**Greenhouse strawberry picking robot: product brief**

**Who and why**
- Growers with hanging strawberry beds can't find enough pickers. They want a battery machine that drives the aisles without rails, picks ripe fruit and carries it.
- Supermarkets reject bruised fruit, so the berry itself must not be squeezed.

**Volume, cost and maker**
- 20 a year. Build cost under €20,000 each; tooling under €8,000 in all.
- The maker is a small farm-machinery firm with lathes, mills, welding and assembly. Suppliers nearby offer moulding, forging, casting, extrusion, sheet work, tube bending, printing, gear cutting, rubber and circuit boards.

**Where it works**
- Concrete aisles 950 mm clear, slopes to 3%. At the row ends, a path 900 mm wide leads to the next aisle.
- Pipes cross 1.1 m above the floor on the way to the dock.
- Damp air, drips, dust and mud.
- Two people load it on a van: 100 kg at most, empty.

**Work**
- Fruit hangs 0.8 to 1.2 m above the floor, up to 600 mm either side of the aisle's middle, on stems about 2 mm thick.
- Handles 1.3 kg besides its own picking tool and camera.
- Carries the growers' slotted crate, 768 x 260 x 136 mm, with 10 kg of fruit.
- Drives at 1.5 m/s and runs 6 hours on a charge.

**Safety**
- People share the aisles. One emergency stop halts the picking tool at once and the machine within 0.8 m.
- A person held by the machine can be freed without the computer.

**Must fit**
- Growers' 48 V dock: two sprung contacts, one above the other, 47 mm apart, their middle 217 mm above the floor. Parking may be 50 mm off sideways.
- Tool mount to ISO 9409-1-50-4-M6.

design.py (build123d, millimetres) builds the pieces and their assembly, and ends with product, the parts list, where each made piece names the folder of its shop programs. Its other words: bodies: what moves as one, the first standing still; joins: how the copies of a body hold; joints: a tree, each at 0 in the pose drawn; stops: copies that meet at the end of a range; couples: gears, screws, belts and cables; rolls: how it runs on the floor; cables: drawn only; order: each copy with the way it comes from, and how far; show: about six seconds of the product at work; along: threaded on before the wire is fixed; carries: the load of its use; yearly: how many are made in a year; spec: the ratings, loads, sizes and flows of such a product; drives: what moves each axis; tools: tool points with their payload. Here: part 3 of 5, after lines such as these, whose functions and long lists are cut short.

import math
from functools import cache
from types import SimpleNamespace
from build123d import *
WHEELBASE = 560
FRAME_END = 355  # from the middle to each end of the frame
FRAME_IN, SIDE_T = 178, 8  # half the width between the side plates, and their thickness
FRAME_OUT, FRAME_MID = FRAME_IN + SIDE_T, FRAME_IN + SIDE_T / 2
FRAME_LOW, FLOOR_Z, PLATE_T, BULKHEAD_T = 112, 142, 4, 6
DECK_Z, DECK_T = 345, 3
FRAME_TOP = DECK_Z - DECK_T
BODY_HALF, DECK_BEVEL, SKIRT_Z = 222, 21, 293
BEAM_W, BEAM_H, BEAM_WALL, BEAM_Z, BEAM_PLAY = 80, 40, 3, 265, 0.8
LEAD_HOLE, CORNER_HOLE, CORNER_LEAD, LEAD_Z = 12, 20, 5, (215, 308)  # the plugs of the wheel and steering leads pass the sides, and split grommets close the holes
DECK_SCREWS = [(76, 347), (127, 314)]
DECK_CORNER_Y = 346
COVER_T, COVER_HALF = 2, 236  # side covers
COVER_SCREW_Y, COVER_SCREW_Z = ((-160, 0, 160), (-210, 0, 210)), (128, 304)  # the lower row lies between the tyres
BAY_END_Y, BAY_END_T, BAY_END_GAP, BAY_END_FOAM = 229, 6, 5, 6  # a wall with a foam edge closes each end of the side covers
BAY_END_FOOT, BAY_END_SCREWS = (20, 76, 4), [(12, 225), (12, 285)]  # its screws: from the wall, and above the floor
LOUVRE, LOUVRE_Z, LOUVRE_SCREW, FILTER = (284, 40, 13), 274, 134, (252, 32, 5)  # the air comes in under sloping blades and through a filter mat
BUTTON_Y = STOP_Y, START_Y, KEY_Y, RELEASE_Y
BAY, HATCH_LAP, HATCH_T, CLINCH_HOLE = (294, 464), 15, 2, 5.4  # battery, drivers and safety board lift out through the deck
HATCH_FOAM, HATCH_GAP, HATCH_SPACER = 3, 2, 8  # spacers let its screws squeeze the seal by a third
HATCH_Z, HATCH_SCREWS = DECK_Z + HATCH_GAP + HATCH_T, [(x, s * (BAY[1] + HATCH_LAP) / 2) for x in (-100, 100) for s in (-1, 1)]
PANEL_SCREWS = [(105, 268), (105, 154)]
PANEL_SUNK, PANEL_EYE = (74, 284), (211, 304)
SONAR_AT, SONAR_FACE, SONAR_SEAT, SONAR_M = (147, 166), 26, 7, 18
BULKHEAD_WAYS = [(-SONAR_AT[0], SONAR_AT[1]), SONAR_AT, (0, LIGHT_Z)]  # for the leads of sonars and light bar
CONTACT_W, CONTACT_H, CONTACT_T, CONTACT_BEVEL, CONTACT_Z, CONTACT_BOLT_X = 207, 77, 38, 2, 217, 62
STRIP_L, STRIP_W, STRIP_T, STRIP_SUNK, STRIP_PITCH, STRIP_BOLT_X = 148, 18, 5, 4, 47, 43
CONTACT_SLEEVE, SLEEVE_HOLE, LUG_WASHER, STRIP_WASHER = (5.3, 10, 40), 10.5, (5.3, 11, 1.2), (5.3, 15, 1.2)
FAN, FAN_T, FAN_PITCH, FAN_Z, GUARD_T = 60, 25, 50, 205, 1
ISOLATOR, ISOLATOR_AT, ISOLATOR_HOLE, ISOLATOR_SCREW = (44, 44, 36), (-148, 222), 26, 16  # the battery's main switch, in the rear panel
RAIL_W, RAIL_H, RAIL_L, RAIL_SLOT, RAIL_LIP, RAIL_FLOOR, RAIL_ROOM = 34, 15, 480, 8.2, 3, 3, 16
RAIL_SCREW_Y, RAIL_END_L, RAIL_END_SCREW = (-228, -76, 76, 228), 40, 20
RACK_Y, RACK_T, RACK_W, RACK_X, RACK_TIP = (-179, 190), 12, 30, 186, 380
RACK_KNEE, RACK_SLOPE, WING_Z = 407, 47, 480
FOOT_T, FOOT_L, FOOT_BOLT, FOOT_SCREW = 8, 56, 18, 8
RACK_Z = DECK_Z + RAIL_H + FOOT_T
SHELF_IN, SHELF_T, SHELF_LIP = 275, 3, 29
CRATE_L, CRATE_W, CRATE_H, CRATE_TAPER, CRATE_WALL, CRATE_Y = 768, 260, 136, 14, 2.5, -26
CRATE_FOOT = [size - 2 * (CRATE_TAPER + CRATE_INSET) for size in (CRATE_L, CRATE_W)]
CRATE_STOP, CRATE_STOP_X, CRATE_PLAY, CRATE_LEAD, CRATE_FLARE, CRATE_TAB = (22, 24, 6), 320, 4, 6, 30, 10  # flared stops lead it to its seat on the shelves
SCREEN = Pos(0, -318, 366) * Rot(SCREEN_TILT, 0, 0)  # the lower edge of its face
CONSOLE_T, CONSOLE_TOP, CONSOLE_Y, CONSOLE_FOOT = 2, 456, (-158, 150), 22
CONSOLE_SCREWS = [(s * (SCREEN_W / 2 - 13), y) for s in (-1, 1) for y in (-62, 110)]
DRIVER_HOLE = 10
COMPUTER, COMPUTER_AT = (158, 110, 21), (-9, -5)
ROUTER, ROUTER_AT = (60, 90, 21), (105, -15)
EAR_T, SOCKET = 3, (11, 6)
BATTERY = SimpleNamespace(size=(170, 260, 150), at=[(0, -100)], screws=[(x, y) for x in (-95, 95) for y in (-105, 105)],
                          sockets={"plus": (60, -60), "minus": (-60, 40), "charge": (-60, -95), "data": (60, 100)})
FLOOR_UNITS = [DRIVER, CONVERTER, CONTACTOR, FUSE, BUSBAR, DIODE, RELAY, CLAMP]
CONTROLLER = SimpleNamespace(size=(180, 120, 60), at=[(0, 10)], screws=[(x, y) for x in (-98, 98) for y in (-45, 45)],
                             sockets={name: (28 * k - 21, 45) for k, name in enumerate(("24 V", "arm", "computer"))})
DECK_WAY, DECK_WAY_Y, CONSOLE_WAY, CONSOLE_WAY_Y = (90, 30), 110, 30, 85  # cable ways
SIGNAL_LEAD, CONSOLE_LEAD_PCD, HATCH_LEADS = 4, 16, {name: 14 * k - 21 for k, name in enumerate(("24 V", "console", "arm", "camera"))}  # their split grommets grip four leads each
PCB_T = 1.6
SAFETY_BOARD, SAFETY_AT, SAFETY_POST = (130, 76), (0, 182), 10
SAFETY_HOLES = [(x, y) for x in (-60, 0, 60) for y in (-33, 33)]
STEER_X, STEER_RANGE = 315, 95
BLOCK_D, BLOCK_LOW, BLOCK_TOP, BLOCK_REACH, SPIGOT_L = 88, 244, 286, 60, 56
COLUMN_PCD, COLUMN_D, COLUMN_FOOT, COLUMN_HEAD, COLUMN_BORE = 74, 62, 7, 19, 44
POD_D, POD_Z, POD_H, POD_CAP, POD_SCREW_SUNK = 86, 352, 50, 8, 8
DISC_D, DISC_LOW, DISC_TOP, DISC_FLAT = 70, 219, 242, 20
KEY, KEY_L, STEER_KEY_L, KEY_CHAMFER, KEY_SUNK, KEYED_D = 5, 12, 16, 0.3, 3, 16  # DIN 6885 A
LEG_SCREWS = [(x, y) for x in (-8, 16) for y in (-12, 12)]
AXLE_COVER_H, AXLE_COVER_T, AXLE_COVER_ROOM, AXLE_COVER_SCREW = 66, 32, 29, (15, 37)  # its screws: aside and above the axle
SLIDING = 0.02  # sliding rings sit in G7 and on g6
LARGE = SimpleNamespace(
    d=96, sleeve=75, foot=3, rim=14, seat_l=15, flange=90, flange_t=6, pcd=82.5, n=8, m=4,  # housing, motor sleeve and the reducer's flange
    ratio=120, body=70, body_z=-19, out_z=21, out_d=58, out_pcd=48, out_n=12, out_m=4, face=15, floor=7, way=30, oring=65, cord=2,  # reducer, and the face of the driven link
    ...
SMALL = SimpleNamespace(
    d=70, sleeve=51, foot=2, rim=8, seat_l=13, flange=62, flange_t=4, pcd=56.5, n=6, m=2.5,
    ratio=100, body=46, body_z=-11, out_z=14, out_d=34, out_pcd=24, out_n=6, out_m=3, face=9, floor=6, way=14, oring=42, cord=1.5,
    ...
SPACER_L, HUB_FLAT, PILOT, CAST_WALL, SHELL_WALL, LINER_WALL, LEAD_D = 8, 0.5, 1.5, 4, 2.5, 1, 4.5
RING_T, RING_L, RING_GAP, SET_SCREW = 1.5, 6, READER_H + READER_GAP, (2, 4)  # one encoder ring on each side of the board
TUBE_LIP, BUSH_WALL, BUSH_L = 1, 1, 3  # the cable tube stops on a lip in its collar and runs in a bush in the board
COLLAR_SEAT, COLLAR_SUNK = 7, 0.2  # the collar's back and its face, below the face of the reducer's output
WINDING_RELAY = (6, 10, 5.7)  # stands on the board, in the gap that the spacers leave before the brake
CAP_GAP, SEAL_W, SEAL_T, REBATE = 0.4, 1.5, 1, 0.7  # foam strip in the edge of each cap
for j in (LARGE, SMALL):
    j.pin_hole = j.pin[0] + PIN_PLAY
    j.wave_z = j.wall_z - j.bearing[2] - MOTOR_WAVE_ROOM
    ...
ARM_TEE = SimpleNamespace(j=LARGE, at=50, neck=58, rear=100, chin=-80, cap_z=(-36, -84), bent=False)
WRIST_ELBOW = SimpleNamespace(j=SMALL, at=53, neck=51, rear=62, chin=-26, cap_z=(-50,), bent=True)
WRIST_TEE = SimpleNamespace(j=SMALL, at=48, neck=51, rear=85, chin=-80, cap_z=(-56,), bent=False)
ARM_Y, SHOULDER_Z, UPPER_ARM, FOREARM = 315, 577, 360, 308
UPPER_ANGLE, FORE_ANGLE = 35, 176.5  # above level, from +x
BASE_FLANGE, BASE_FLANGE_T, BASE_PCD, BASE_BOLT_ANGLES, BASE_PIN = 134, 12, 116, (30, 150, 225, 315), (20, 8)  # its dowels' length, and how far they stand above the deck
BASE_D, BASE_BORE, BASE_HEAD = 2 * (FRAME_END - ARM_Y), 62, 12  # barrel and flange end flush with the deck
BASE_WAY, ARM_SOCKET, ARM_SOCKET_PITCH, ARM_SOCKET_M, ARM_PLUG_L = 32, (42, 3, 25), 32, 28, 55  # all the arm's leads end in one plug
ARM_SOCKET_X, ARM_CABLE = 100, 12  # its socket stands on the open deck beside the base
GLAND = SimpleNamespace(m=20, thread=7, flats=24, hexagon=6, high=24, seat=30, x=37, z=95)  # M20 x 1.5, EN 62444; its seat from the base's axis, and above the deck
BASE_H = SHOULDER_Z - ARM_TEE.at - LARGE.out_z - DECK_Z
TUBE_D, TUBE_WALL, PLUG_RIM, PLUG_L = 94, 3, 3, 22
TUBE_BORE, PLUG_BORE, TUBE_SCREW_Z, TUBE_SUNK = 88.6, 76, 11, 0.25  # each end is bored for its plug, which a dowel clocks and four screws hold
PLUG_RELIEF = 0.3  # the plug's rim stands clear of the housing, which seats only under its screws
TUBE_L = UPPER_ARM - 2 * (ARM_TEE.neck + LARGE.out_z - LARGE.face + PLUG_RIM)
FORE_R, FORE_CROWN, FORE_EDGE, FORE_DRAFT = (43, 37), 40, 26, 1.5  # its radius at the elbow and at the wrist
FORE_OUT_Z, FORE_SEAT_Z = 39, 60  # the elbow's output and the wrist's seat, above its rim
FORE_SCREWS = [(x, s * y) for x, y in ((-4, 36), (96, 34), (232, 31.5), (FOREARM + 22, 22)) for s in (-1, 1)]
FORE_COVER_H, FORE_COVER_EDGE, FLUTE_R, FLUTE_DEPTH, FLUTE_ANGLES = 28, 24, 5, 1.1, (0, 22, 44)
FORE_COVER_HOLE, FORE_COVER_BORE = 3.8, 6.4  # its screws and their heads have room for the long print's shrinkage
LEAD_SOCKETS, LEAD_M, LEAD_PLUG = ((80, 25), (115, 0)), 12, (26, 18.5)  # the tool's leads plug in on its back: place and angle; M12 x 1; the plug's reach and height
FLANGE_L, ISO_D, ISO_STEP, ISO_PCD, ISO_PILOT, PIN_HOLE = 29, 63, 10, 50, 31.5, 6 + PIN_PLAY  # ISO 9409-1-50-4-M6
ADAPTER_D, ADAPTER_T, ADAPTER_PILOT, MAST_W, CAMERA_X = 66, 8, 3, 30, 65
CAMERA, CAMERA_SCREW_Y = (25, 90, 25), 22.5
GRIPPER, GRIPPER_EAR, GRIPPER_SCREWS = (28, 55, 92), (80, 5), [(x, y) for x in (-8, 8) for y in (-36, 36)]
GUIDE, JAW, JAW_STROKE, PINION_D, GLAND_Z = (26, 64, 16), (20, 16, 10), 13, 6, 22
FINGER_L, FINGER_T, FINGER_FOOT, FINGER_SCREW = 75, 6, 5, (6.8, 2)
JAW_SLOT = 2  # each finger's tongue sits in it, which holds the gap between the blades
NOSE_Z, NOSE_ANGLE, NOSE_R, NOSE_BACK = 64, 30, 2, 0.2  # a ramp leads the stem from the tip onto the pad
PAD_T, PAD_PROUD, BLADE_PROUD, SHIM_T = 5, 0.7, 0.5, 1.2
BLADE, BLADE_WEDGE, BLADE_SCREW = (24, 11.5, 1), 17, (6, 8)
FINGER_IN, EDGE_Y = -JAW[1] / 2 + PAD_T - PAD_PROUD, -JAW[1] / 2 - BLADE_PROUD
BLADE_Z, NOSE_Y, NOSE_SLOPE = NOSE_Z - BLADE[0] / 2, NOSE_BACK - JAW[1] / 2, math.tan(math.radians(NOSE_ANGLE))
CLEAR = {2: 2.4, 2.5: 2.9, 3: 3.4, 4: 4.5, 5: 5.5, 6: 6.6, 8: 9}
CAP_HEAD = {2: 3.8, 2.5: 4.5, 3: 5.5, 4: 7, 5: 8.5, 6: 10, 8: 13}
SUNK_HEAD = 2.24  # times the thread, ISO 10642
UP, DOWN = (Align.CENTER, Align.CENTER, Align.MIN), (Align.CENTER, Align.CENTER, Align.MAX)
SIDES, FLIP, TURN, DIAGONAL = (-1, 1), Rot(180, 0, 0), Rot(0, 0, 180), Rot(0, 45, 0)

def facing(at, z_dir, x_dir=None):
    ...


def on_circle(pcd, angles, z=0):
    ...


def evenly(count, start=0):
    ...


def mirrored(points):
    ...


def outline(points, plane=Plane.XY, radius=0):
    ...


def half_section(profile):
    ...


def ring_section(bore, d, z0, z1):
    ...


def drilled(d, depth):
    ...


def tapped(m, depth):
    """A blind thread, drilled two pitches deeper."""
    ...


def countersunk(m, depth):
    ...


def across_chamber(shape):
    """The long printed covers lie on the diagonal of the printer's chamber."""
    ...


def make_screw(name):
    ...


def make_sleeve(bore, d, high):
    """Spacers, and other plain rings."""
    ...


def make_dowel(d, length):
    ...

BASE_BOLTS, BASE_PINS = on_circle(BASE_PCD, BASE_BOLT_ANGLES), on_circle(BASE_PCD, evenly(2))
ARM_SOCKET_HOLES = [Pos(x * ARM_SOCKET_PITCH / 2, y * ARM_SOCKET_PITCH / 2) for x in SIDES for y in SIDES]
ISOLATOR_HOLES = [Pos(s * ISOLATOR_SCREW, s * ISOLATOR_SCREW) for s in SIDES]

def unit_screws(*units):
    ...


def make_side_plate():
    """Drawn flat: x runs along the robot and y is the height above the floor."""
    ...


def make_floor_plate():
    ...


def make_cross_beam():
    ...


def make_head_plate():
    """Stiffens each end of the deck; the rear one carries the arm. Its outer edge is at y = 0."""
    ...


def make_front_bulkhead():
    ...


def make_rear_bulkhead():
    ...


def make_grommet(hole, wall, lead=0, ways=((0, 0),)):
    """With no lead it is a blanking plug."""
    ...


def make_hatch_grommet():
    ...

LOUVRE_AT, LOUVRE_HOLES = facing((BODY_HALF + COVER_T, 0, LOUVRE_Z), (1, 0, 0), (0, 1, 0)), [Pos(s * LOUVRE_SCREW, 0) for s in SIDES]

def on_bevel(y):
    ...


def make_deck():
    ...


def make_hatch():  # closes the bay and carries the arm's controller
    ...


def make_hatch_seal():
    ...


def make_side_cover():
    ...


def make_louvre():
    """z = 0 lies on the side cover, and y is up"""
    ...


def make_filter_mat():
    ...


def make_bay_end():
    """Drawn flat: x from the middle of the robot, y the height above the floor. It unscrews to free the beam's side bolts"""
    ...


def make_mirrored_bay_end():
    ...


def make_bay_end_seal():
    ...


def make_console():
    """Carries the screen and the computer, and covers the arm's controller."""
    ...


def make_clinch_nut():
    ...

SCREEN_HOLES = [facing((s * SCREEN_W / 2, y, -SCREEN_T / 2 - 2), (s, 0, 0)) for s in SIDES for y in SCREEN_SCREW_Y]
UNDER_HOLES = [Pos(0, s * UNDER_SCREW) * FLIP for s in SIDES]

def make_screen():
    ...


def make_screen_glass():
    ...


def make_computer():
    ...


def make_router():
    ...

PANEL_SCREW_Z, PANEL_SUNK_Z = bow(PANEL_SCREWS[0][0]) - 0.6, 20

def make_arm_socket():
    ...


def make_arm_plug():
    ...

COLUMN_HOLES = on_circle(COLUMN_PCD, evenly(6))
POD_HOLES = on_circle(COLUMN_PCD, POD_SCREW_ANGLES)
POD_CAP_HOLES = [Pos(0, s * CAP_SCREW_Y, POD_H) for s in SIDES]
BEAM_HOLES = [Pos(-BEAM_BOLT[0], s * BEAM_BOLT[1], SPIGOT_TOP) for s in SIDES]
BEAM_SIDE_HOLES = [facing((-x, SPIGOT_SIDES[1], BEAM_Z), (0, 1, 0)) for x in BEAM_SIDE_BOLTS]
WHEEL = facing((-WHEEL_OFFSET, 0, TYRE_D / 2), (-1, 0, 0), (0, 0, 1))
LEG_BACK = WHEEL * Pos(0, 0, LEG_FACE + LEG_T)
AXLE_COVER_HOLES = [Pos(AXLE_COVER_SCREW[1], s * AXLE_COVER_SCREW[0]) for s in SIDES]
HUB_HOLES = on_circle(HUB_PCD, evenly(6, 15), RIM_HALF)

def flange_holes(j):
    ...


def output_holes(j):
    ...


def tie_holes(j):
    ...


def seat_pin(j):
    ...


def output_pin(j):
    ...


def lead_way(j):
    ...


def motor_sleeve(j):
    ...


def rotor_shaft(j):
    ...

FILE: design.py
def brake_disc(j):
    with BuildPart() as disc:
        revolve(half_section([(0, -0.5), (j.hub + 6, -0.5), (j.hub + 6, -1.5), (j.tie_pcd - 8, -1.5), (j.tie_pcd - 8, -4), (j.hub + 6, -4), (j.hub + 6, -7), (0, -7)]), Axis.Z)
        with BuildSketch():
            Circle(j.hub / 2 + 0.01)
            with Locations((j.hub / 2 - HUB_FLAT + 0.03, 0)):
                Rectangle(2, j.hub, align=(Align.MIN, Align.CENTER), mode=Mode.SUBTRACT)
        extrude(amount=-j.brake_l, mode=Mode.SUBTRACT)
    return disc.part


def set_screw_hole(bore):
    return facing((-bore / 2 - SET_SCREW[1], 0, (RING_T + RING_L) / 2), (-1, 0, 0))


def encoder_ring(j, bore):
    """Its face, z = 0, bears two multipole tracks, whose field dies within a millimetre or two."""
    hub = bore + 2 * SET_SCREW[1]
    with BuildPart() as ring:
        revolve(half_section([(bore, 0, 0.3), (j.ring, 0), (j.ring, RING_T), (hub, RING_T), (hub, RING_L), (bore, RING_L, 0.3)]), Axis.Z)
        with Locations(set_screw_hole(bore)):
            drilled(SET_SCREW[0], SET_SCREW[1] + 0.5)
    return ring.part


def motor_ring(j):
    return encoder_ring(j, j.ring_seat)


def output_ring(j):
    return encoder_ring(j, j.tube)


def tube_bush(j):
    return make_sleeve(j.tube + 0.02, j.tube + 2 * BUSH_WALL - 0.04, BUSH_L)


def tube_profile(j):
    bore, d, end = j.tube - 2 * LINER_WALL, j.tube - SLIDING, j.tube_z - j.out_z
    return [(bore, end, 0.2), (d, end, 0.3), (d, -TUBE_LIP, 0.3), (bore, -TUBE_LIP, 0.2)]


def cable_tube(j):
    """Lines the spinning bore, and brings the output's angle back to the board. One ground diameter fits collar, bush and ring."""
    with BuildPart() as tube:
        revolve(half_section(tube_profile(j)), Axis.Z)
    return tube.part


def collar_profile(j):
    bore, seat, d = j.tube - 2 * LINER_WALL, j.tube + 0.05, j.collar - 0.04
    return [(seat, -COLLAR_SEAT, 0.4), (d, -COLLAR_SEAT, 0.3), (d, -COLLAR_SUNK, 0.2), (bore, -COLLAR_SUNK, 0.4), (bore, -TUBE_LIP), (seat, -TUBE_LIP)]


def tube_collar(j):
    """Carries the cable tube and closes the anvil's way; bonded with epoxy to the tube, then into the reducer's output."""
    with BuildPart() as collar:
        revolve(half_section(collar_profile(j)), Axis.Z)
    return collar.part


def joint_board(j):
    with BuildPart() as board:
        revolve(ring_section(j.tube + 2 * BUSH_WALL, j.board, 0, PCB_T), Axis.Z)
        with Locations([Pos(0, 0, PCB_T) * at for at in tie_holes(j)]):
            drilled(j.tie_m + 0.2, PCB_T)
    return board.part


def make_winding_relay():
    """Soldered and glued to the board; without power it shorts the motor's windings."""
    with BuildPart() as relay:
        Box(*WINDING_RELAY, align=UP)
    return relay.part


def make_large_sleeve():
    return motor_sleeve(LARGE)


def make_small_sleeve():
    return motor_sleeve(SMALL)


def make_large_rotor_shaft():
    return rotor_shaft(LARGE)


def make_small_rotor_shaft():
    return rotor_shaft(SMALL)


def make_large_cable_tube():
    return cable_tube(LARGE)


def make_small_cable_tube():
    return cable_tube(SMALL)


def make_large_tube_collar():
    return tube_collar(LARGE)


def make_small_tube_collar():
    return tube_collar(SMALL)


def make_large_board():
    return joint_board(LARGE)


def make_small_board():
    return joint_board(SMALL)


# ---------------------------------------------------------------- arm links
def socket_profile(j):
    """What a driven link has, from its cable way out to its face; z = 0 lies on the reducer's output."""
    return [(j.way, 0), (j.out_d + 0.05, 0), (j.out_d + 0.05, -PILOT), (j.recess, -PILOT), (j.recess, j.face - j.out_z + 0.4), (j.recess + 0.8, j.face - j.out_z)]


def socket(j, place):
    """Cuts that socket, with its screw and dowel holes, into the link being built."""
    with BuildPart(mode=Mode.PRIVATE) as room:
        revolve(half_section([(0, j.floor + 3), (j.way, j.floor + 3), *socket_profile(j), (0, j.face - j.out_z)]), Axis.Z)
    add(place * room.part, mode=Mode.SUBTRACT)
    with Locations([place * at * Pos(0, 0, j.floor + 3) for at in output_holes(j)]):
        drilled(CAP_HEAD[j.out_m] + 1, 3)
        drilled(CLEAR[j.out_m], j.floor + 3)
    pin_hole(j, place)


def pin_hole(j, place=Pos()):
    with Locations(place * output_pin(j) * FLIP):
        drilled(j.pin_hole, j.pin[1] / 2 + 1)


def sleeve_seat(j, place=Pos()):
    """Cuts the seat of a motor sleeve; the leads of motor and brake pass through its notch as the drive goes in."""
    with Locations(place):
        drilled(j.sleeve, j.seat_l)
        Cone(j.sleeve / 2, j.sleeve / 2 + 0.5, 0.5, align=DOWN, mode=Mode.SUBTRACT)
        with Locations((-j.sleeve / 2, 0)):
            drilled(j.notch, j.seat_l + 3)
        with Locations(flange_holes(j)):
            tapped(j.m, 1.5 * j.m + 4)
        with Locations(seat_pin(j)):
            drilled(j.pin[0], j.pin[1] - j.foot + 0.2)


def neck_of(h):
    return facing((-h.neck, 0, -h.at), (1, 0, 0), (0, 0, 1))


def cap_holes(h):
    return [facing((h.j.cut, s * h.j.cap_y, z), (1, 0, 0)) for z in h.cap_z for s in SIDES]


def barrel(h, inset, start=0):
    """The half section of a housing's barrel with its cap, or of a room inset from it."""
    r, end = h.j.d / 2 - inset, -h.at - h.j.d / 2 + inset if h.bent else -h.rear - h.j.dome + inset
    with BuildSketch(Plane.XZ) as section:
        with BuildLine():
            if h.bent:
                Polyline((0, end), (0, start), (r, start), (r, -h.at))
                TangentArc((r, -h.at), (0, end), tangent=(0, -1))
            else:
                Polyline((r, end + 4), (r, start), (0, start), (0, end))
                TangentArc((0, end), (r, end + 4), tangent=(1, 0))
        make_face()
        if not h.bent:
            fillet(section.vertices().group_by(Axis.X)[-1].sort_by(Axis.Y)[0], 11 - inset)
    return section.sketch


def cap_zone(h, out=0, back=0):
    """The stepped part of a housing that its cap takes, seen from the side."""
    cut, chin, window, rear, far = h.j.cut + out, h.chin + out, -h.j.window - back, -h.rear - back, 200
    return outline([(far, window), (cut, window), (cut, rear), (chin, rear), (chin, -far), (far, -far)], Plane.XZ, radius=6)


def housing_outside(h, inset=0, start=0):
    with BuildPart() as body:
        revolve(barrel(h, inset, start), Axis.Z)
        with Locations(neck_of(h) * Pos(0, 0, h.j.face - h.j.out_z)):
            Cylinder(h.j.d / 2 - 1 - inset, h.neck + h.j.out_z - h.j.face, align=UP, rotation=(0, 0, 90))
    return body.part


def housing_room(h, wall=CAST_WALL):
    """The cored room behind the seat."""
    j, rise = h.j, h.j.floor + 1
    with BuildPart() as room:
        revolve(barrel(h, wall, -j.seat_l), Axis.Z)
        fillet(room.faces().sort_by(Axis.Z)[-1].edges(), 2.5)
        with Locations(neck_of(h) * Pos(0, 0, rise)):
            Cylinder(j.d / 2 - 1 - wall, h.neck - rise, align=UP, rotation=(0, 0, 90))
        fillet(room.faces().sort_by(Axis.X)[0].edges(), 3)
        split(bisect_by=Plane.XY.offset(-j.seat_l), keep=Keep.BOTTOM)
        with BuildPart(mode=Mode.SUBTRACT):  # bosses for the cap's screws
            with Locations(cap_holes(h)):
                Box(3.6 * j.cap_m, 3.6 * j.cap_m, 3.6 * j.cap_m, align=DOWN)
            Cylinder(j.sleeve / 2 + 1, 2 * h.at, align=DOWN, mode=Mode.SUBTRACT)
    return room.part


def housing(h):
    j = h.j
    with BuildPart() as body:
        add(housing_outside(h))
        add(housing_room(h), mode=Mode.SUBTRACT)
        extrude(cap_zone(h), j.d, both=True, mode=Mode.SUBTRACT)
        sleeve_seat(j)
        socket(j, neck_of(h))
        with Locations(cap_holes(h)):
            tapped(j.cap_m, 7)
    return body.part


def cap_band(h, room=0):
    """The foam strip along the inside of a cap's edge, or with room its rebate."""
    squeeze, inner = SEAL_T - REBATE, SHELL_WALL - 0.05
    with BuildPart() as band:
        add(housing_outside(h, inner - SEAL_W - room / 2))
        add(housing_outside(h, inner + room), mode=Mode.SUBTRACT)
        extrude(cap_zone(h, -squeeze, -squeeze), h.j.d, both=True, mode=Mode.INTERSECT)
        extrude(cap_zone(h, REBATE, REBATE), h.j.d, both=True, mode=Mode.SUBTRACT)
    return band.part


def housing_cap(h):
    j = h.j
    with BuildPart() as cap:
        add(housing_outside(h))
        with BuildPart(mode=Mode.SUBTRACT):
            add(housing_outside(h, SHELL_WALL, -j.window - SHELL_WALL - CAP_GAP))
            with Locations(cap_holes(h)):
                Cylinder(1.7 * j.cap_m, j.d, mode=Mode.SUBTRACT)
        extrude(cap_zone(h, back=CAP_GAP), j.d, both=True, mode=Mode.INTERSECT)
        add(cap_band(h, 0.1), mode=Mode.SUBTRACT)
        drilled(j.sleeve + 2, j.window + 2 * SHELL_WALL)
        with Locations([at * Pos(0, 0, 20 + SHELL_WALL) for at in cap_holes(h)]):
            drilled(CAP_HEAD[j.cap_m] + 0.8, 20)
            drilled(CLEAR[j.cap_m], 20 + SHELL_WALL)
    return cap.part


@cache
def make_arm_housing():
    return housing(ARM_TEE)


@cache
def make_arm_cap():
    return housing_cap(ARM_TEE)


def make_wrist_elbow():
    return housing(WRIST_ELBOW)


def make_wrist_elbow_cap():
    return housing_cap(WRIST_ELBOW)


def make_wrist_housing():
    return housing(WRIST_TEE)


def make_wrist_cap():
    return housing_cap(WRIST_TEE)


# The base hangs from z = 0, the output of the first joint, so that it stands on its head here
ARM_BASE = [*socket_profile(LARGE), (LARGE.d, LARGE.face - LARGE.out_z, 1), (LARGE.d, BASE_HEAD), (BASE_D, BASE_HEAD), (BASE_D, BASE_H - BASE_FLANGE_T), (BASE_FLANGE, BASE_H - BASE_FLANGE_T, 1),
            (BASE_FLANGE, BASE_H, 0.5), (BASE_BORE, BASE_H, 1), (BASE_BORE, LARGE.floor), (LARGE.way, LARGE.floor)]
BASE_GLAND = facing((GLAND.x, 0, BASE_H - GLAND.z), (1, 0, 0))
# A plug in each end of the upper arm's tube fits a housing's socket as a reducer's output does
PLUG_FACE = LARGE.face - LARGE.out_z
PLUG_SHOULDER = PLUG_FACE - PLUG_RELIEF
TUBE_PLUG = [(LARGE.way, 0, 0.5), (LARGE.out_d, 0, 0.4), (LARGE.out_d, -PILOT - 0.5), (LARGE.recess - 0.4, -PILOT - 0.5, 0.4), (LARGE.recess - 0.4, PLUG_SHOULDER), (TUBE_D, PLUG_SHOULDER), (TUBE_D, PLUG_FACE - PLUG_RIM),
             (TUBE_BORE - 0.06, PLUG_FACE - PLUG_RIM), (TUBE_BORE - 0.06, PLUG_FACE - PLUG_L, 1), (PLUG_BORE, PLUG_FACE - PLUG_L), (PLUG_BORE, -13), (LARGE.way, -13)]
TUBE_SEAT = PLUG_L - PLUG_RIM + 1
ARM_TUBE = [(TUBE_D, 0), (TUBE_D, TUBE_L), (TUBE_BORE, TUBE_L, 0.5), (TUBE_BORE, TUBE_L - TUBE_SEAT), (TUBE_D - 2 * TUBE_WALL, TUBE_L - TUBE_SEAT),
            (TUBE_D - 2 * TUBE_WALL, TUBE_SEAT), (TUBE_BORE, TUBE_SEAT), (TUBE_BORE, 0, 0.5)]
PLUG_PIN, *PLUG_HOLES = (Rot(0, 0, a) * facing((TUBE_D / 2 - TUBE_SUNK, 0, PLUG_FACE - PLUG_RIM - TUBE_SCREW_Z), (1, 0, 0)) for a in (0, *evenly(4, 45)))
TUBE_ENDS = [Pos(0, 0, TUBE_L + PLUG_RIM - PLUG_FACE), Pos(0, 0, PLUG_FACE - PLUG_RIM) * FLIP * TURN]  # its two plugs; the dowels hold shoulder and elbow parallel
TOOL_FLANGE = [*socket_profile(SMALL), (SMALL.d, SMALL.face - SMALL.out_z, 0.5), (SMALL.d, FLANGE_L - ISO_STEP, 1.5), (ISO_D, FLANGE_L - ISO_STEP), (ISO_D, FLANGE_L, 1), (ISO_PILOT, FLANGE_L, 0.5), (ISO_PILOT, SMALL.floor), (SMALL.way, SMALL.floor)]
ISO_HOLES, ISO_PIN = on_circle(ISO_PCD, evenly(4, 45)), Pos(ISO_PCD / 2, 0)


def make_arm_base():
    with BuildPart() as base:
        revolve(half_section(ARM_BASE), Axis.Z)
        with Locations([Pos(0, 0, LARGE.floor) * at for at in output_holes(LARGE)]):
            drilled(CLEAR[4], LARGE.floor)
        pin_hole(LARGE)
        with Locations((0, -BASE_D / 2, BASE_H)):
            Box(BASE_FLANGE, BASE_FLANGE, BASE_FLANGE_T, align=(Align.CENTER, Align.MAX, Align.MAX), mode=Mode.SUBTRACT)
        with Locations(Pos(0, 0, BASE_H - BASE_FLANGE_T) * FLIP):
            with Locations(BASE_BOLTS):
                drilled(CLEAR[8], BASE_FLANGE_T)
            with Locations(BASE_PINS):
                drilled(PIN_HOLE, BASE_FLANGE_T)
        with Locations(BASE_GLAND):
            Cylinder(GLAND.seat / 2, GLAND.hexagon, align=UP, mode=Mode.SUBTRACT)
            drilled(GLAND.m, GLAND.x)
    return base.part

def make_upper_arm_tube():
    with BuildPart() as tube:
        revolve(half_section(ARM_TUBE), Axis.Z)
        with Locations(TUBE_ENDS):
            with Locations(PLUG_HOLES):
                drilled(CLEAR[4], 2 * TUBE_WALL)
                with Locations((0, 0, 1)):
                    Cone(CLEAR[4] / 2, SUNK_HEAD * 2 + 1, SUNK_HEAD * 2 + 1 - CLEAR[4] / 2, align=DOWN, mode=Mode.SUBTRACT)
            with Locations(PLUG_PIN):
                Cylinder(LARGE.pin[0] / 2, 4 * TUBE_WALL, mode=Mode.SUBTRACT)
    return tube.part


@cache
def make_tube_plug():
    through = (TUBE_D - PLUG_BORE) / 2 + 1
    with BuildPart() as plug:
        revolve(half_section(TUBE_PLUG), Axis.Z)
        with Locations(output_holes(LARGE)):
            drilled(4, 13)
        with Locations(output_pin(LARGE)):
            drilled(LARGE.pin[0], LARGE.pin[1] / 2)
        with Locations(PLUG_HOLES):
            drilled(4, through)
        with Locations(PLUG_PIN):
            drilled(LARGE.pin[0], through)
    return plug.part


def forearm_plan(inset=0, z=0):
    """Two circles and their tangents: the elbow is at the origin, the wrist at +x."""
    (big, small), lean = (r - inset for r in FORE_R), (FORE_R[0] - FORE_R[1]) / FOREARM
    dx, dy = lean, math.sqrt(1 - lean * lean)
    a, b, c, d = (big * dx, big * dy), (big * dx, -big * dy), (FOREARM + small * dx, -small * dy), (FOREARM + small * dx, small * dy)
    with BuildSketch(Plane.XY.offset(z)) as plan:
        with BuildLine():
            ThreePointArc(a, (-big, 0), b)
            Line(b, c)
            ThreePointArc(c, (FOREARM + small, 0), d)
            Line(d, a)
        make_face()
    return plan.sketch


def forearm_radius(x):
    return FORE_R[0] - (FORE_R[0] - FORE_R[1]) * x / FOREARM


def forearm_body(inset=0, stock=0):
    """The forearm's outside, or with inset its room; stock is left on its machined faces."""
    lean = math.tan(math.radians(FORE_DRAFT))
    tops = (FORE_OUT_Z - LARGE.floor - 1, FORE_SEAT_Z - SMALL.seat_l) if inset else (FORE_OUT_Z - PLUG_FACE + stock, FORE_SEAT_Z + stock)
    with BuildPart() as body:
        extrude(forearm_plan(inset - stock * lean, -stock), FORE_CROWN - inset + stock, taper=FORE_DRAFT)
        fillet(body.faces().sort_by(Axis.Z)[-1].edges(), FORE_EDGE - inset)
        if inset:  # the floor under the elbow's output
            with Locations((0, 0, tops[0])):
                Cylinder(FORE_R[0] + 2, FORE_CROWN, align=UP, mode=Mode.SUBTRACT)
        for x, r, top in zip((0, FOREARM), FORE_R, tops):
            with Locations((x, 0, 0)):
                Cone(r - inset - 0.5, r - inset - 0.5 - top * lean, top, align=UP)
        if inset:  # posts for the cover's screws
            with BuildSketch(Plane.XY.offset(-stock)):
                with Locations([Pos(x, y) * Rot(0, 0, math.degrees(math.atan2(y, max(x - FOREARM, 0)))) * Pos(4, 0) for x, y in FORE_SCREWS]):
                    SlotCenterToCenter(8, 7.6)
            extrude(amount=FORE_SEAT_Z, taper=-1, mode=Mode.SUBTRACT)
    return body.part


FORE_SOCKET = Pos(0, 0, FORE_OUT_Z) * FLIP


def make_forearm():
    with BuildPart() as link:
        add(forearm_body())
        add(forearm_body(CAST_WALL), mode=Mode.SUBTRACT)
        socket(LARGE, FORE_SOCKET)
        sleeve_seat(SMALL, Pos(FOREARM, 0, FORE_SEAT_Z))
        with Locations([Pos(x, y) * FLIP for x, y in FORE_SCREWS]):
            tapped(3, 9)
        with Locations([(x, 0, FORE_CROWN) for x, _ in LEAD_SOCKETS]):
            drilled(LEAD_M, CAST_WALL + 1)
    return link.part


def forearm_cover_body(inset):
    with BuildPart() as body:
        extrude(forearm_plan(inset), inset - FORE_COVER_H)
        fillet(body.faces().sort_by(Axis.Z)[0].edges(), FORE_COVER_EDGE - inset)
    return body.part


def forearm_band(room=0):
    """The foam strip along the inside of the cover's rim, or with room its rebate"""
    inner = SHELL_WALL + 0.45
    with BuildPart() as band:
        extrude(forearm_plan(inner - SEAL_W - room / 2, -REBATE), SEAL_T)
        extrude(forearm_plan(inner + room, -REBATE), SEAL_T, mode=Mode.SUBTRACT)
    return band.part


def make_forearm_cover():
    with BuildPart() as cover:
        add(forearm_cover_body(0))
        with BuildPart(mode=Mode.SUBTRACT):
            add(forearm_cover_body(SHELL_WALL + 0.5))
            with Locations(FORE_SCREWS):
                Cylinder(4.4, FORE_COVER_H, align=DOWN, mode=Mode.SUBTRACT)
        add(forearm_band(0.1), mode=Mode.SUBTRACT)
        rise = FORE_COVER_EDGE + FLUTE_R - FLUTE_DEPTH
        for side, share, angle in [(s, 0.34, 0) for s in SIDES] + [(s, 1, a + 4) for s in SIDES for a in FLUTE_ANGLES]:  # flutes along its length
            a, b = (Vector(x, side * (share * (r - FORE_COVER_EDGE) + rise * math.sin(math.radians(angle))), FORE_COVER_EDGE - FORE_COVER_H - rise * math.cos(math.radians(angle))) for x, r in zip((0, FOREARM), FORE_R))
            with Locations(facing((a + b) / 2, b - a)):
                Cylinder(FLUTE_R, FOREARM + 2 * FORE_R[0], mode=Mode.SUBTRACT)
        with Locations([Pos(x, y, -FORE_COVER_H) * FLIP for x, y in FORE_SCREWS]):
            drilled(FORE_COVER_BORE, FORE_COVER_H - 9)
            drilled(FORE_COVER_HOLE, FORE_COVER_H)
    return across_chamber(cover.part)


# ---------------------------------------------------------------- tool: z = 0 is the flange's face, +z points at the fruit and +x is up
def make_tool_flange():
    with BuildPart() as flange:
        revolve(half_section(TOOL_FLANGE), Axis.Z)
        with Locations([Pos(0, 0, SMALL.floor) * at for at in output_holes(SMALL)]):
            drilled(CLEAR[3], SMALL.floor)
        pin_hole(SMALL)
        with Locations((0, 0, FLANGE_L)):
            with Locations(ISO_HOLES):
                tapped(6, 11)
            with Locations(ISO_PIN):
                drilled(6, 8)
    return flange.part


def make_tool_adapter():
    with BuildPart() as adapter:
        with BuildSketch() as plan:
            Circle(ADAPTER_D / 2)
            RectangleRounded(GRIPPER[0], GRIPPER_EAR[0] + 2, 3)
            Rectangle(CAMERA_X, MAST_W, align=(Align.MIN, Align.CENTER))
            with Locations((CAMERA_X, 0)):
                RectangleRounded(20, 2 * CAMERA_SCREW_Y + 14, 4)
            fillet([v for v in plan.vertices() if abs(abs(v.Y) - MAST_W / 2) < 0.01], 5.5)
            fillet([v for v in plan.vertices() if abs(abs(v.X) - GRIPPER[0] / 2) < 0.01 and abs(v.Y) < ADAPTER_D / 2], 5.5)
        extrude(amount=ADAPTER_T)
        Cylinder(ISO_PILOT / 2 - 0.02, ADAPTER_PILOT, align=DOWN)
        with Locations((0, 0, ADAPTER_T)):
            with Locations(ISO_HOLES):
                countersunk(6, ADAPTER_T)
            with Locations(ISO_PIN):
                drilled(PIN_HOLE, ADAPTER_T)
            with Locations(GRIPPER_SCREWS):
                drilled(3, ADAPTER_T)
            with Locations([(CAMERA_X, s * CAMERA_SCREW_Y) for s in SIDES]):
                drilled(CLEAR[3], ADAPTER_T)
    return adapter.part


CAMERA_HOLES = [Pos(0, s * CAMERA_SCREW_Y) * FLIP for s in SIDES]


def make_camera():
    with BuildPart() as camera:
        with BuildSketch():
            SlotOverall(CAMERA[1], CAMERA[0], rotation=90)
        extrude(amount=CAMERA[2])
        fillet(camera.faces().sort_by(Axis.Z)[-1].edges(), 2)
        with Locations([(0, y, CAMERA[2]) for y in (-32, -17, 3, 32)]):  # lenses and projector
            drilled(9, 1)
        with Locations(CAMERA_HOLES):
            drilled(3, 6)
    return camera.part


def make_gripper_body():
    with BuildPart() as body:
        Box(*GRIPPER, align=UP)
        chamfer(body.edges().filter_by(Axis.Z), 2)
        Box(GRIPPER[0], *GRIPPER_EAR, align=UP)
        with Locations(facing((0, -GRIPPER[1] / 2, GLAND_Z), (0, -1, 0))):  # gland of its lead
            Cylinder(4.5, 6, align=UP)
        with Locations([facing((x, s * GRIPPER[1] / 2, z), (0, s, 0)) for s in SIDES for x in (-6, 6) for z in (62, 78)]):
            drilled(3.2, 3)
        with Locations([(x, y, GRIPPER_EAR[1]) for x, y in GRIPPER_SCREWS]):
            drilled(CLEAR[3], GRIPPER_EAR[1])
    return body.part


def make_gripper_guide():
    travel = 2 * (JAW_STROKE + JAW[1])
    with BuildPart() as guide:
        Box(*GUIDE, align=UP)
        with Locations((0, 0, GUIDE[2])):
            Box(10.04, travel, 5, align=DOWN, mode=Mode.SUBTRACT)
        with Locations((0, 0, GUIDE[2] - 5)):
            Box(18.1, travel, 6.1, align=DOWN, mode=Mode.SUBTRACT)
        revolve(half_section([(0, 0), (10.1, 0), (10.1, 2.1), (PINION_D, 2.1), (PINION_D, 6), (0, 6)]), Axis.Z, mode=Mode.SUBTRACT)
    return guide.part


def make_gripper_pinion():
    with BuildPart() as pinion:
        revolve(half_section([(0, 0.05), (10, 0.05), (10, 2), (PINION_D - 0.1, 2), (PINION_D - 0.1, 9), (0, 9)]), Axis.Z)
    return pinion.part


JAW_HOLES = [Pos(s * FINGER_SCREW[0], FINGER_SCREW[1], JAW[2]) for s in SIDES]


@cache
def make_gripper_jaw():
    """z = 0 is the face of the guide; the jaw closes toward -y."""
    with BuildPart() as jaw:
        with Locations((0, 0, 0.1)):
            Box(JAW[0], JAW[1], JAW[2] - 0.1, align=UP)
            Box(10, JAW[1], 6, align=DOWN)
        with Locations((0, 0, -5.05)):
            Box(18, JAW[1], 6, align=DOWN)
        with Locations((PINION_D / 2, 0, -11.05)):  # its rack, and a way for the pinion and the other rack
            Box(PINION_D + 4.3, JAW[1], 4.4, align=(Align.MAX, Align.CENTER, Align.MIN), mode=Mode.SUBTRACT)
            Box(4, JAW_STROKE + JAW[1] / 2 + 2, 4, align=(Align.MIN, Align.MAX, Align.MIN))
        with Locations(JAW_HOLES):
            drilled(3, 7)
        with Locations((0, 0, JAW[2])):
            Box(FINGER_T + 0.02, JAW[1], JAW_SLOT, align=DOWN, mode=Mode.SUBTRACT)
    return jaw.part


@cache
def make_finger():
    """Its slim tip parts the stems."""
    with BuildPart() as finger:
        with Locations((0, FINGER_IN)):
            Box(JAW[0], JAW[1] / 2 - FINGER_IN, FINGER_FOOT, align=(Align.CENTER, Align.MIN, Align.MIN))
        with BuildSketch(Plane.YZ) as web:
            with BuildLine():
                Polyline((FINGER_IN, 0.2 - JAW_SLOT), (JAW[1] / 2, 0.2 - JAW_SLOT), (JAW[1] / 2, FINGER_FOOT), (3, BLADE_Z - BLADE[0] / 2), (3, FINGER_L - 4), (FINGER_IN + 4, FINGER_L),
                         (NOSE_Y + (FINGER_L - NOSE_Z - 1) * NOSE_SLOPE, FINGER_L), (NOSE_Y, NOSE_Z + 1), (NOSE_Y, NOSE_Z), (FINGER_IN, NOSE_Z), close=True)
            make_face()
            fillet(web.vertices().sort_by_distance((FINGER_IN, NOSE_Z))[0], NOSE_R)
        extrude(amount=FINGER_T / 2, both=True)
        with Locations([Pos(0, 0, FINGER_FOOT - JAW[2]) * at for at in JAW_HOLES]):
            drilled(CLEAR[3], FINGER_FOOT)
        with Locations([facing((FINGER_T / 2, EDGE_Y + BLADE_SCREW[1], BLADE_Z + s * BLADE_SCREW[0]), (1, 0, 0)) for s in SIDES]):
            drilled(2, FINGER_T)
    return finger.part


@cache
def make_finger_pad():
    """Drawn flat: x runs along the finger, y toward the stem. Its ends run on from the finger's ramp."""
    end, proud = BLADE[0] / 2, PAD_PROUD + NOSE_BACK
    half = [(end - NOSE_R, 0), (end, NOSE_R), (end, PAD_T - proud), (end - proud / NOSE_SLOPE, PAD_T)]
    with BuildPart() as pad:
        extrude(outline(half + [(-x, y) for x, y in half[::-1]]), (FINGER_T - 1) / 2, both=True)
    return pad.part


@cache
def make_blade():
    """The edge lies along x. The two blades pass each other flat to flat, like shears."""
    length, wide, t = BLADE
    with BuildPart() as blade:
        extrude(outline([(0, 0), (wide, 0), (wide, t), (t / math.tan(math.radians(BLADE_WEDGE)), t)], Plane.YZ), length / 2, both=True)
        proud = BLADE_PROUD + NOSE_BACK
        for s in SIDES:  # no corner catches the stem
            extrude(outline([(s * length / 2, 0), (s * length / 2, proud), (s * (length / 2 - proud / NOSE_SLOPE), 0)]), t, both=True, mode=Mode.SUBTRACT)
        with Locations([(s * BLADE_SCREW[0], BLADE_SCREW[1], t) for s in SIDES]):
            drilled(CLEAR[2], t)
    return blade.part


def make_blade_shim():  # lifts the upper blade 0.2 clear of the lower
    with BuildPart() as shim:
        with Locations((0, BLADE[1])):
            Box(BLADE[0], BLADE[1] + EDGE_Y - FINGER_IN, SHIM_T, align=(Align.CENTER, Align.MAX, Align.MIN))
        with Locations([(s * BLADE_SCREW[0], BLADE_SCREW[1], SHIM_T) for s in SIDES]):
            drilled(CLEAR[2], SHIM_T)
    return shim.part


# ---------------------------------------------------------------- where everything stands
def each(frames, places):
    return [frame * at for frame in frames for at in places]


def up(z):
    return Pos(0, 0, z)


CORNER_NAMES = ["front left", "front right", "rear left", "rear right"]
CORNERS = [Pos(s * STEER_X, e * WHEELBASE / 2) * Rot(0, 0, 90 - 90 * s) for e in SIDES for s in SIDES]
WHEELS = each(CORNERS, [WHEEL])
PODS = each(CORNERS, [up(POD_Z)])
ENDS = [facing((0, e * FRAME_END, 0), (0, e, 0), (-e, 0, 0)) for e in SIDES]
SIDE_PLATES = [facing((x, 0, 0), (1, 0, 0), (0, 1, 0)) for x in (-FRAME_OUT, FRAME_IN)]
GROMMETS = [facing((s * FRAME_OUT, e * WHEELBASE / 2, z), (-s, 0, 0)) for s in SIDES for e in SIDES for z in LEAD_Z]
LOUVRES = each([TURN, Pos()], [LOUVRE_AT])
BAY_ENDS = [turn * facing((0, e * BAY_END_Y, 0), (0, -1, 0), (1, 0, 0)) for e in (1, -1) for turn in (TURN, Pos())]
CONTACTS = ENDS[0] * Pos(0, CONTACT_Z)
STRIPS = [CONTACTS * Pos(0, s * STRIP_PITCH / 2, CONTACT_T + STRIP_T - STRIP_SUNK) for s in SIDES]
LUGS = each(STRIPS, [Pos(-STRIP_BOLT_X, 0, -STRIP_T - CONTACT_SLEEVE[2]) * FLIP * TURN])
STRIP_BACKS = [CONTACTS * Pos(STRIP_BOLT_X, s * STRIP_PITCH / 2) * FLIP for s in SIDES]
FAN_AT = ENDS[1] * Pos(0, FAN_Z, -BULKHEAD_T) * FLIP
ISOLATOR_PLACE = ENDS[1] * Pos(*ISOLATOR_AT, -BULKHEAD_T)
SONARS = each(ENDS, [Pos(x, y, SONAR_FACE) for x, y in mirrored([SONAR_AT])])
BUTTONS = [on_bevel(y) for y in BUTTON_Y]
DECK_NUTS = [Pos(x, y, FRAME_TOP) * FLIP for x, y in CONSOLE_SCREWS + HATCH_SCREWS]
DECK_NUTS += [facing((s * (BODY_HALF - DECK_T), y, COVER_SCREW_Z[1]), (-s, 0, 0)) for s in SIDES for y in COVER_SCREW_Y[1]]
HATCH_NUTS = [Pos(x, y, HATCH_Z - HATCH_T) * FLIP for x, y in unit_screws(CONTROLLER)]
CONSOLE_LEADS = {name: at.position for name, at in zip(("controller", "camera", "supply", "screen"), on_circle(CONSOLE_LEAD_PCD, evenly(4, 20)))}
CRATE_STOPS = [facing((s * CRATE_STOP_X, CRATE_Y + e * (CRATE_FOOT[1] / 2 + CRATE_PLAY), WING_Z + SHELF_T), (e, 0, 0), (0, e, 0)) for s in SIDES for e in SIDES]
RAILS = [Pos(s * FRAME_MID, 0, DECK_Z) for s in SIDES]
RAIL_ENDS = each(RAILS, [Pos(0, -RAIL_L / 2) * TURN, Pos(0, RAIL_L / 2)])
FEET = [Pos(s * RACK_X, y, RACK_Z - FOOT_T) * Rot(0, 0, 90 - 90 * s) for s in SIDES for y in RACK_Y]
RACK_BOLTS = each(FEET, [Pos(FRAME_MID - RACK_X, s * FOOT_BOLT) for s in SIDES])
SAFETY_POSTS = [Pos(SAFETY_AT[0] + x, SAFETY_AT[1] + y, FLOOR_Z) for x, y in SAFETY_HOLES]

# The seat of each arm joint, and the face of its output
UPPER_WAY, FORE_WAY = (Vector(math.cos(math.radians(a)), 0, math.sin(math.radians(a))) for a in (UPPER_ANGLE, FORE_ANGLE))
J1 = facing((0, ARM_Y, SHOULDER_Z - ARM_TEE.at), (0, 0, -1), (0, 1, 0))
J2 = facing((0, ARM_Y - ARM_TEE.neck - LARGE.out_z, SHOULDER_Z), (0, 1, 0), -UPPER_WAY)
J3 = facing(J2.position + UPPER_WAY * UPPER_ARM - Vector(0, 2 * ARM_TEE.at, 0), (0, -1, 0), UPPER_WAY)
FORE = facing(J3.position - Vector(0, LARGE.out_z + FORE_OUT_Z, 0), (0, 1, 0), FORE_WAY)
J4 = FORE * Pos(FOREARM, 0, FORE_SEAT_Z)
J5 = facing(J4.position + Vector(0, SMALL.out_z + WRIST_ELBOW.neck, WRIST_ELBOW.at), (0, 0, 1), (0, 1, 0))
J6 = facing(J5.position + Vector(-WRIST_TEE.at, 0, SMALL.out_z + WRIST_TEE.neck), (-1, 0, 0), (0, 0, 1))
ARM_FOOT = Pos(0, ARM_Y, DECK_Z)
ARM_PLUG = ARM_FOOT * Pos(ARM_SOCKET_X, 0)
BASE = ARM_FOOT * up(BASE_H) * FLIP
LARGE.seats, SMALL.seats = [J1, J2, J3], [J4, J5, J6]
LARGE.outputs = [BASE, J1 * neck_of(ARM_TEE), FORE * FORE_SOCKET]
SMALL.outputs = [J5 * neck_of(WRIST_ELBOW), J6 * neck_of(WRIST_TEE), J6 * up(SMALL.out_z)]
for j in (LARGE, SMALL):
    j.motor_rings, j.output_rings = each(j.seats, [up(j.board_z + RING_GAP)]), each(j.seats, [up(j.ring_z) * FLIP])
    j.set_screws = [at * set_screw_hole(bore) * up(-SLIDING / 2) for pair in zip(j.motor_rings, j.output_rings) for at, bore in zip(pair, (j.ring_seat, j.tube))]
HOUSINGS = [*((seat, ARM_TEE) for seat in LARGE.seats), (J5, WRIST_ELBOW), (J6, WRIST_TEE)]
LEAD_PLUGS = [FORE * Pos(x, 0, FORE_CROWN) * Rot(0, 0, angle) for x, angle in LEAD_SOCKETS]
LEAD_WAYS = [seat * lead_way(j) for j in (LARGE, SMALL) for seat in j.seats]
WINDING_RELAYS = [seat * Rot(0, 0, 60) * Pos(j.ring / 2 + 4, 0, j.board_z) for j in (LARGE, SMALL) for seat in j.seats]  # between two spacers
PLUGS = each([J2, J3], [neck_of(ARM_TEE)])
TOOL = SMALL.outputs[2] * up(FLANGE_L)
GUIDE_AT = TOOL * up(ADAPTER_T + GRIPPER[2])
JAWS = [GUIDE_AT * turn * Pos(0, JAW_STROKE + JAW[1] / 2, GUIDE[2]) for turn in (Pos(), TURN)]
FINGERS = each(JAWS, [up(JAW[2])])
BLADE_SEATS = [at * facing((s * FINGER_T / 2, EDGE_Y, BLADE_Z), (s, 0, 0), (0, 0, -s)) for at, s in zip(FINGERS, (1, -1))]
BLADE_TOPS = [BLADE_SEATS[0] * up(BLADE[2]), BLADE_SEATS[1] * up(SHIM_T + BLADE[2])]

SCREW_PLACES = {
    "Column screw": each(CORNERS, each([up(BLOCK_TOP + COLUMN_FOOT)], COLUMN_HOLES)),
    "Pod screw": each(PODS, each([up(POD_H - POD_SCREW_SUNK)], POD_HOLES)),
    "Pod cap screw": each(PODS, each([up(POD_CAP)], POD_CAP_HOLES)),
    "Leg screw": each(CORNERS, [Pos(x, y, DISC_LOW) * FLIP for x, y in LEG_SCREWS]),
    "Hub screw": each(WHEELS, each(HUB_HOLES, [up(5)])),
    "Axle cover screw": each(CORNERS, each([LEG_BACK * up(AXLE_COVER_T - 5)], AXLE_COVER_HOLES)),
    "Beam bolt": each(CORNERS, each(BEAM_HOLES, [up(BEAM_WALL)])),
    "Beam side bolt": each(CORNERS, each(BEAM_SIDE_HOLES, [up(BEAM_WALL)])),
    "Deck screw": [Pos(x, s * y, DECK_Z) for x, y in mirrored([*DECK_SCREWS, (FRAME_MID, DECK_CORNER_Y)]) for s in SIDES],
    "Side cover screw": [facing((s * (x + COVER_T), y, z), (s, 0, 0)) for s in SIDES for x, z, row in zip((FRAME_OUT, BODY_HALF), COVER_SCREW_Z, COVER_SCREW_Y) for y in row],
    "Louvre screw": each(LOUVRES, each(LOUVRE_HOLES, [up(LOUVRE[2])])),
    "Bay end screw": [facing((s * (FRAME_OUT + BAY_END_FOOT[2]), e * (BAY_END_Y - y), z), (s, 0, 0)) for s in SIDES for e in SIDES for y, z in BAY_END_SCREWS],
    "Rail screw": each(RAILS, [Pos(0, y, RAIL_FLOOR) for y in RAIL_SCREW_Y]) + each(RAIL_ENDS, [Pos(0, RAIL_END_SCREW, RAIL_FLOOR)]),
    "Foot screw": each(FEET, [Pos(s * FOOT_SCREW, 0) * FLIP for s in SIDES]),
    "Rack bolt": each(RACK_BOLTS, [up(FOOT_T)]),
    "Panel screw": each(ENDS, [Pos(x, y, PANEL_SCREW_Z) for x, y in mirrored(PANEL_SCREWS)]),
    "Panel top screw": each(ENDS, [Pos(x, y, PANEL_SUNK_Z) for x, y in mirrored([PANEL_SUNK])]),
    "Block screw": [CONTACTS * Pos(s * CONTACT_BOLT_X, 0, CONTACT_T) for s in SIDES],
    "Strip screw": each(STRIPS, [Pos(STRIP_BOLT_X, 0)]),
    "Contact screw": each(STRIPS, [Pos(-STRIP_BOLT_X, 0)]),
    "Fan screw": [FAN_AT * Pos(x * FAN_PITCH / 2, y * FAN_PITCH / 2, FAN_T + GUARD_T) for x in SIDES for y in SIDES],
    "Floor screw": [Pos(x, y, FLOOR_Z + EAR_T) for x, y in unit_screws(*FLOOR_UNITS)],
    "Battery screw": [Pos(x, y, FLOOR_Z + EAR_T) for x, y in unit_screws(BATTERY)],
    "Hatch screw": [Pos(x, y, HATCH_Z) for x, y in HATCH_SCREWS],
    "Controller screw": [Pos(x, y, HATCH_Z + EAR_T) for x, y in unit_screws(CONTROLLER)],
    "Console screw": [Pos(x, y, HATCH_Z + CONSOLE_T) for x, y in CONSOLE_SCREWS],
    "Screen screw": each([SCREEN], each(SCREEN_HOLES, [up(CONSOLE_T + 0.2)])),
    "Computer screw": each([Pos(x, y, CONSOLE_TOP - CONSOLE_T) for x, y in (COMPUTER_AT, ROUTER_AT)], UNDER_HOLES),
    "Safety board screw": each(SAFETY_POSTS, [up(SAFETY_POST + PCB_T)]),
    "Main switch screw": each([ISOLATOR_PLACE * up(BULKHEAD_T)], ISOLATOR_HOLES),
    "Arm socket screw": each([ARM_PLUG * up(ARM_SOCKET[1])], ARM_SOCKET_HOLES),
    "Base bolt": each([ARM_FOOT * up(BASE_FLANGE_T)], BASE_BOLTS),
    "Plug screw": each(PLUGS, PLUG_HOLES),
    "Tube screw": each(PLUGS, each([up(LARGE.floor)], output_holes(LARGE))),
    "Arm cap screw": each(LARGE.seats, each(cap_holes(ARM_TEE), [up(SHELL_WALL)])),
    "Wrist cap screw": [seat * at * up(SHELL_WALL) for seat, h in HOUSINGS[3:] for at in cap_holes(h)],
    "Forearm cover screw": [FORE * Pos(x, y, -9) * FLIP for x, y in FORE_SCREWS],
    "Adapter screw": each([TOOL * up(ADAPTER_T)], ISO_HOLES),
    "Gripper screw": [TOOL * Pos(x, y, ADAPTER_T + GRIPPER_EAR[1]) for x, y in GRIPPER_SCREWS],
    "Camera screw": each([TOOL * Pos(CAMERA_X, 0)], CAMERA_HOLES),
    "Finger screw": each(JAWS, each(JAW_HOLES, [up(FINGER_FOOT)])),
    "Blade screw": each(BLADE_TOPS, [Pos(s * BLADE_SCREW[0], BLADE_SCREW[1]) for s in SIDES])}
for size, j in (("Large", LARGE), ("Small", SMALL)):
    SCREW_PLACES[f"{size} flange screw"] = each(j.seats, each([up(j.foot + j.flange_t)], flange_holes(j)))
    SCREW_PLACES[f"{size} output screw"] = each(j.outputs, each([up(j.floor)], output_holes(j)))
    SCREW_PLACES[f"{size} tie screw"] = each(j.seats, each([up(j.board_z - PCB_T) * FLIP], tie_holes(j)))


def placed(piece, frames, at=Pos()):
    return [frame * at * piece for frame in frames]


def screws(name):
    return placed(make_screw(name), SCREW_PLACES[name])


def in_keyseat(d, z):
    return facing((d / 2 - KEY_SUNK, 0, z), (1, 0, 0), (0, 0, 1))


def on_floor(piece, unit):
    return [Pos(x, y, FLOOR_Z) * piece for x, y in unit.at]


if __name__ == "__main__":
    assembly = Compound(children=[
        *placed(make_side_plate(), SIDE_PLATES),  # Side plate
        up(FLOOR_Z) * make_floor_plate(),  # Floor plate-1
        *[Pos(0, e * WHEELBASE / 2, BEAM_Z) * make_cross_beam() for e in SIDES],  # Cross beam
        *placed(make_head_plate(), [TURN, Pos()], Pos(0, FRAME_END, FRAME_TOP)),  # Head plate
        ENDS[0] * make_front_bulkhead(),  # Front bulkhead-1
        ENDS[1] * make_rear_bulkhead(),  # Rear bulkhead-1
        *placed(make_grommet(CORNER_HOLE, SIDE_T, CORNER_LEAD), GROMMETS),  # Grommet
        *placed(make_grommet(LEAD_HOLE, BULKHEAD_T, LEAD_HOLE - 5), each(ENDS, [Pos(x, y) * FLIP for x, y in BULKHEAD_WAYS])),  # Bulkhead grommet
        up(DECK_Z) * make_deck(),  # Deck-1
        ARM_PLUG * make_arm_socket(),  # Arm socket-1

        ARM_PLUG * make_arm_plug(),  # Arm plug-1
        *placed(make_dowel(6, BASE_PIN[0]), each([ARM_FOOT], BASE_PINS), up(BASE_PIN[1] - BASE_PIN[0])),  # Base pin
        up(DECK_Z) * make_hatch_seal(),  # Hatch seal-1
        *placed(make_sleeve(CLEAR[4], HATCH_SPACER, HATCH_GAP), [Pos(x, y, DECK_Z) for x, y in CONSOLE_SCREWS + HATCH_SCREWS]),  # Hatch spacer
        up(HATCH_Z) * make_hatch(),  # Hatch-1
        Pos(0, DECK_WAY_Y, HATCH_Z) * FLIP * make_hatch_grommet(),  # Hatch grommet-1
        *placed(make_side_cover(), [TURN, Pos()]),  # Side cover
        *placed(make_louvre(), LOUVRES),  # Louvre
        *placed(make_filter_mat(), LOUVRES),  # Filter mat
        *placed(make_clinch_nut(), each(LOUVRES, LOUVRE_HOLES), up(-COVER_T) * FLIP),  # Louvre nut
        *placed(make_bay_end(), BAY_ENDS[:2]),  # Bay end
        *placed(make_mirrored_bay_end(), BAY_ENDS[2:]),  # Mirrored bay end
        *placed(make_bay_end_seal(), BAY_ENDS),  # Bay end seal
        Pos() * make_console(),  # Console-1
        Pos(0, CONSOLE_WAY_Y, CONSOLE_TOP) * FLIP * make_grommet(CONSOLE_WAY, CONSOLE_T, SIGNAL_LEAD, [(p.X, -p.Y) for p in CONSOLE_LEADS.values()]),  # Console grommet-1
        *placed(make_grommet(DRIVER_HOLE, CONSOLE_T), [Pos(x, y, CONSOLE_TOP) * FLIP for x, y in CONSOLE_SCREWS]),  # Blanking plug
        *placed(make_clinch_nut(), DECK_NUTS + HATCH_NUTS),  # Clinch nut
        SCREEN * make_screen(),  # Screen-1
        SCREEN * make_screen_glass(),  # Screen glass-1
        Pos(*COMPUTER_AT, CONSOLE_TOP) * make_computer(),  # Computer-1
        Pos(*ROUTER_AT, CONSOLE_TOP) * make_router(),  # Router-1
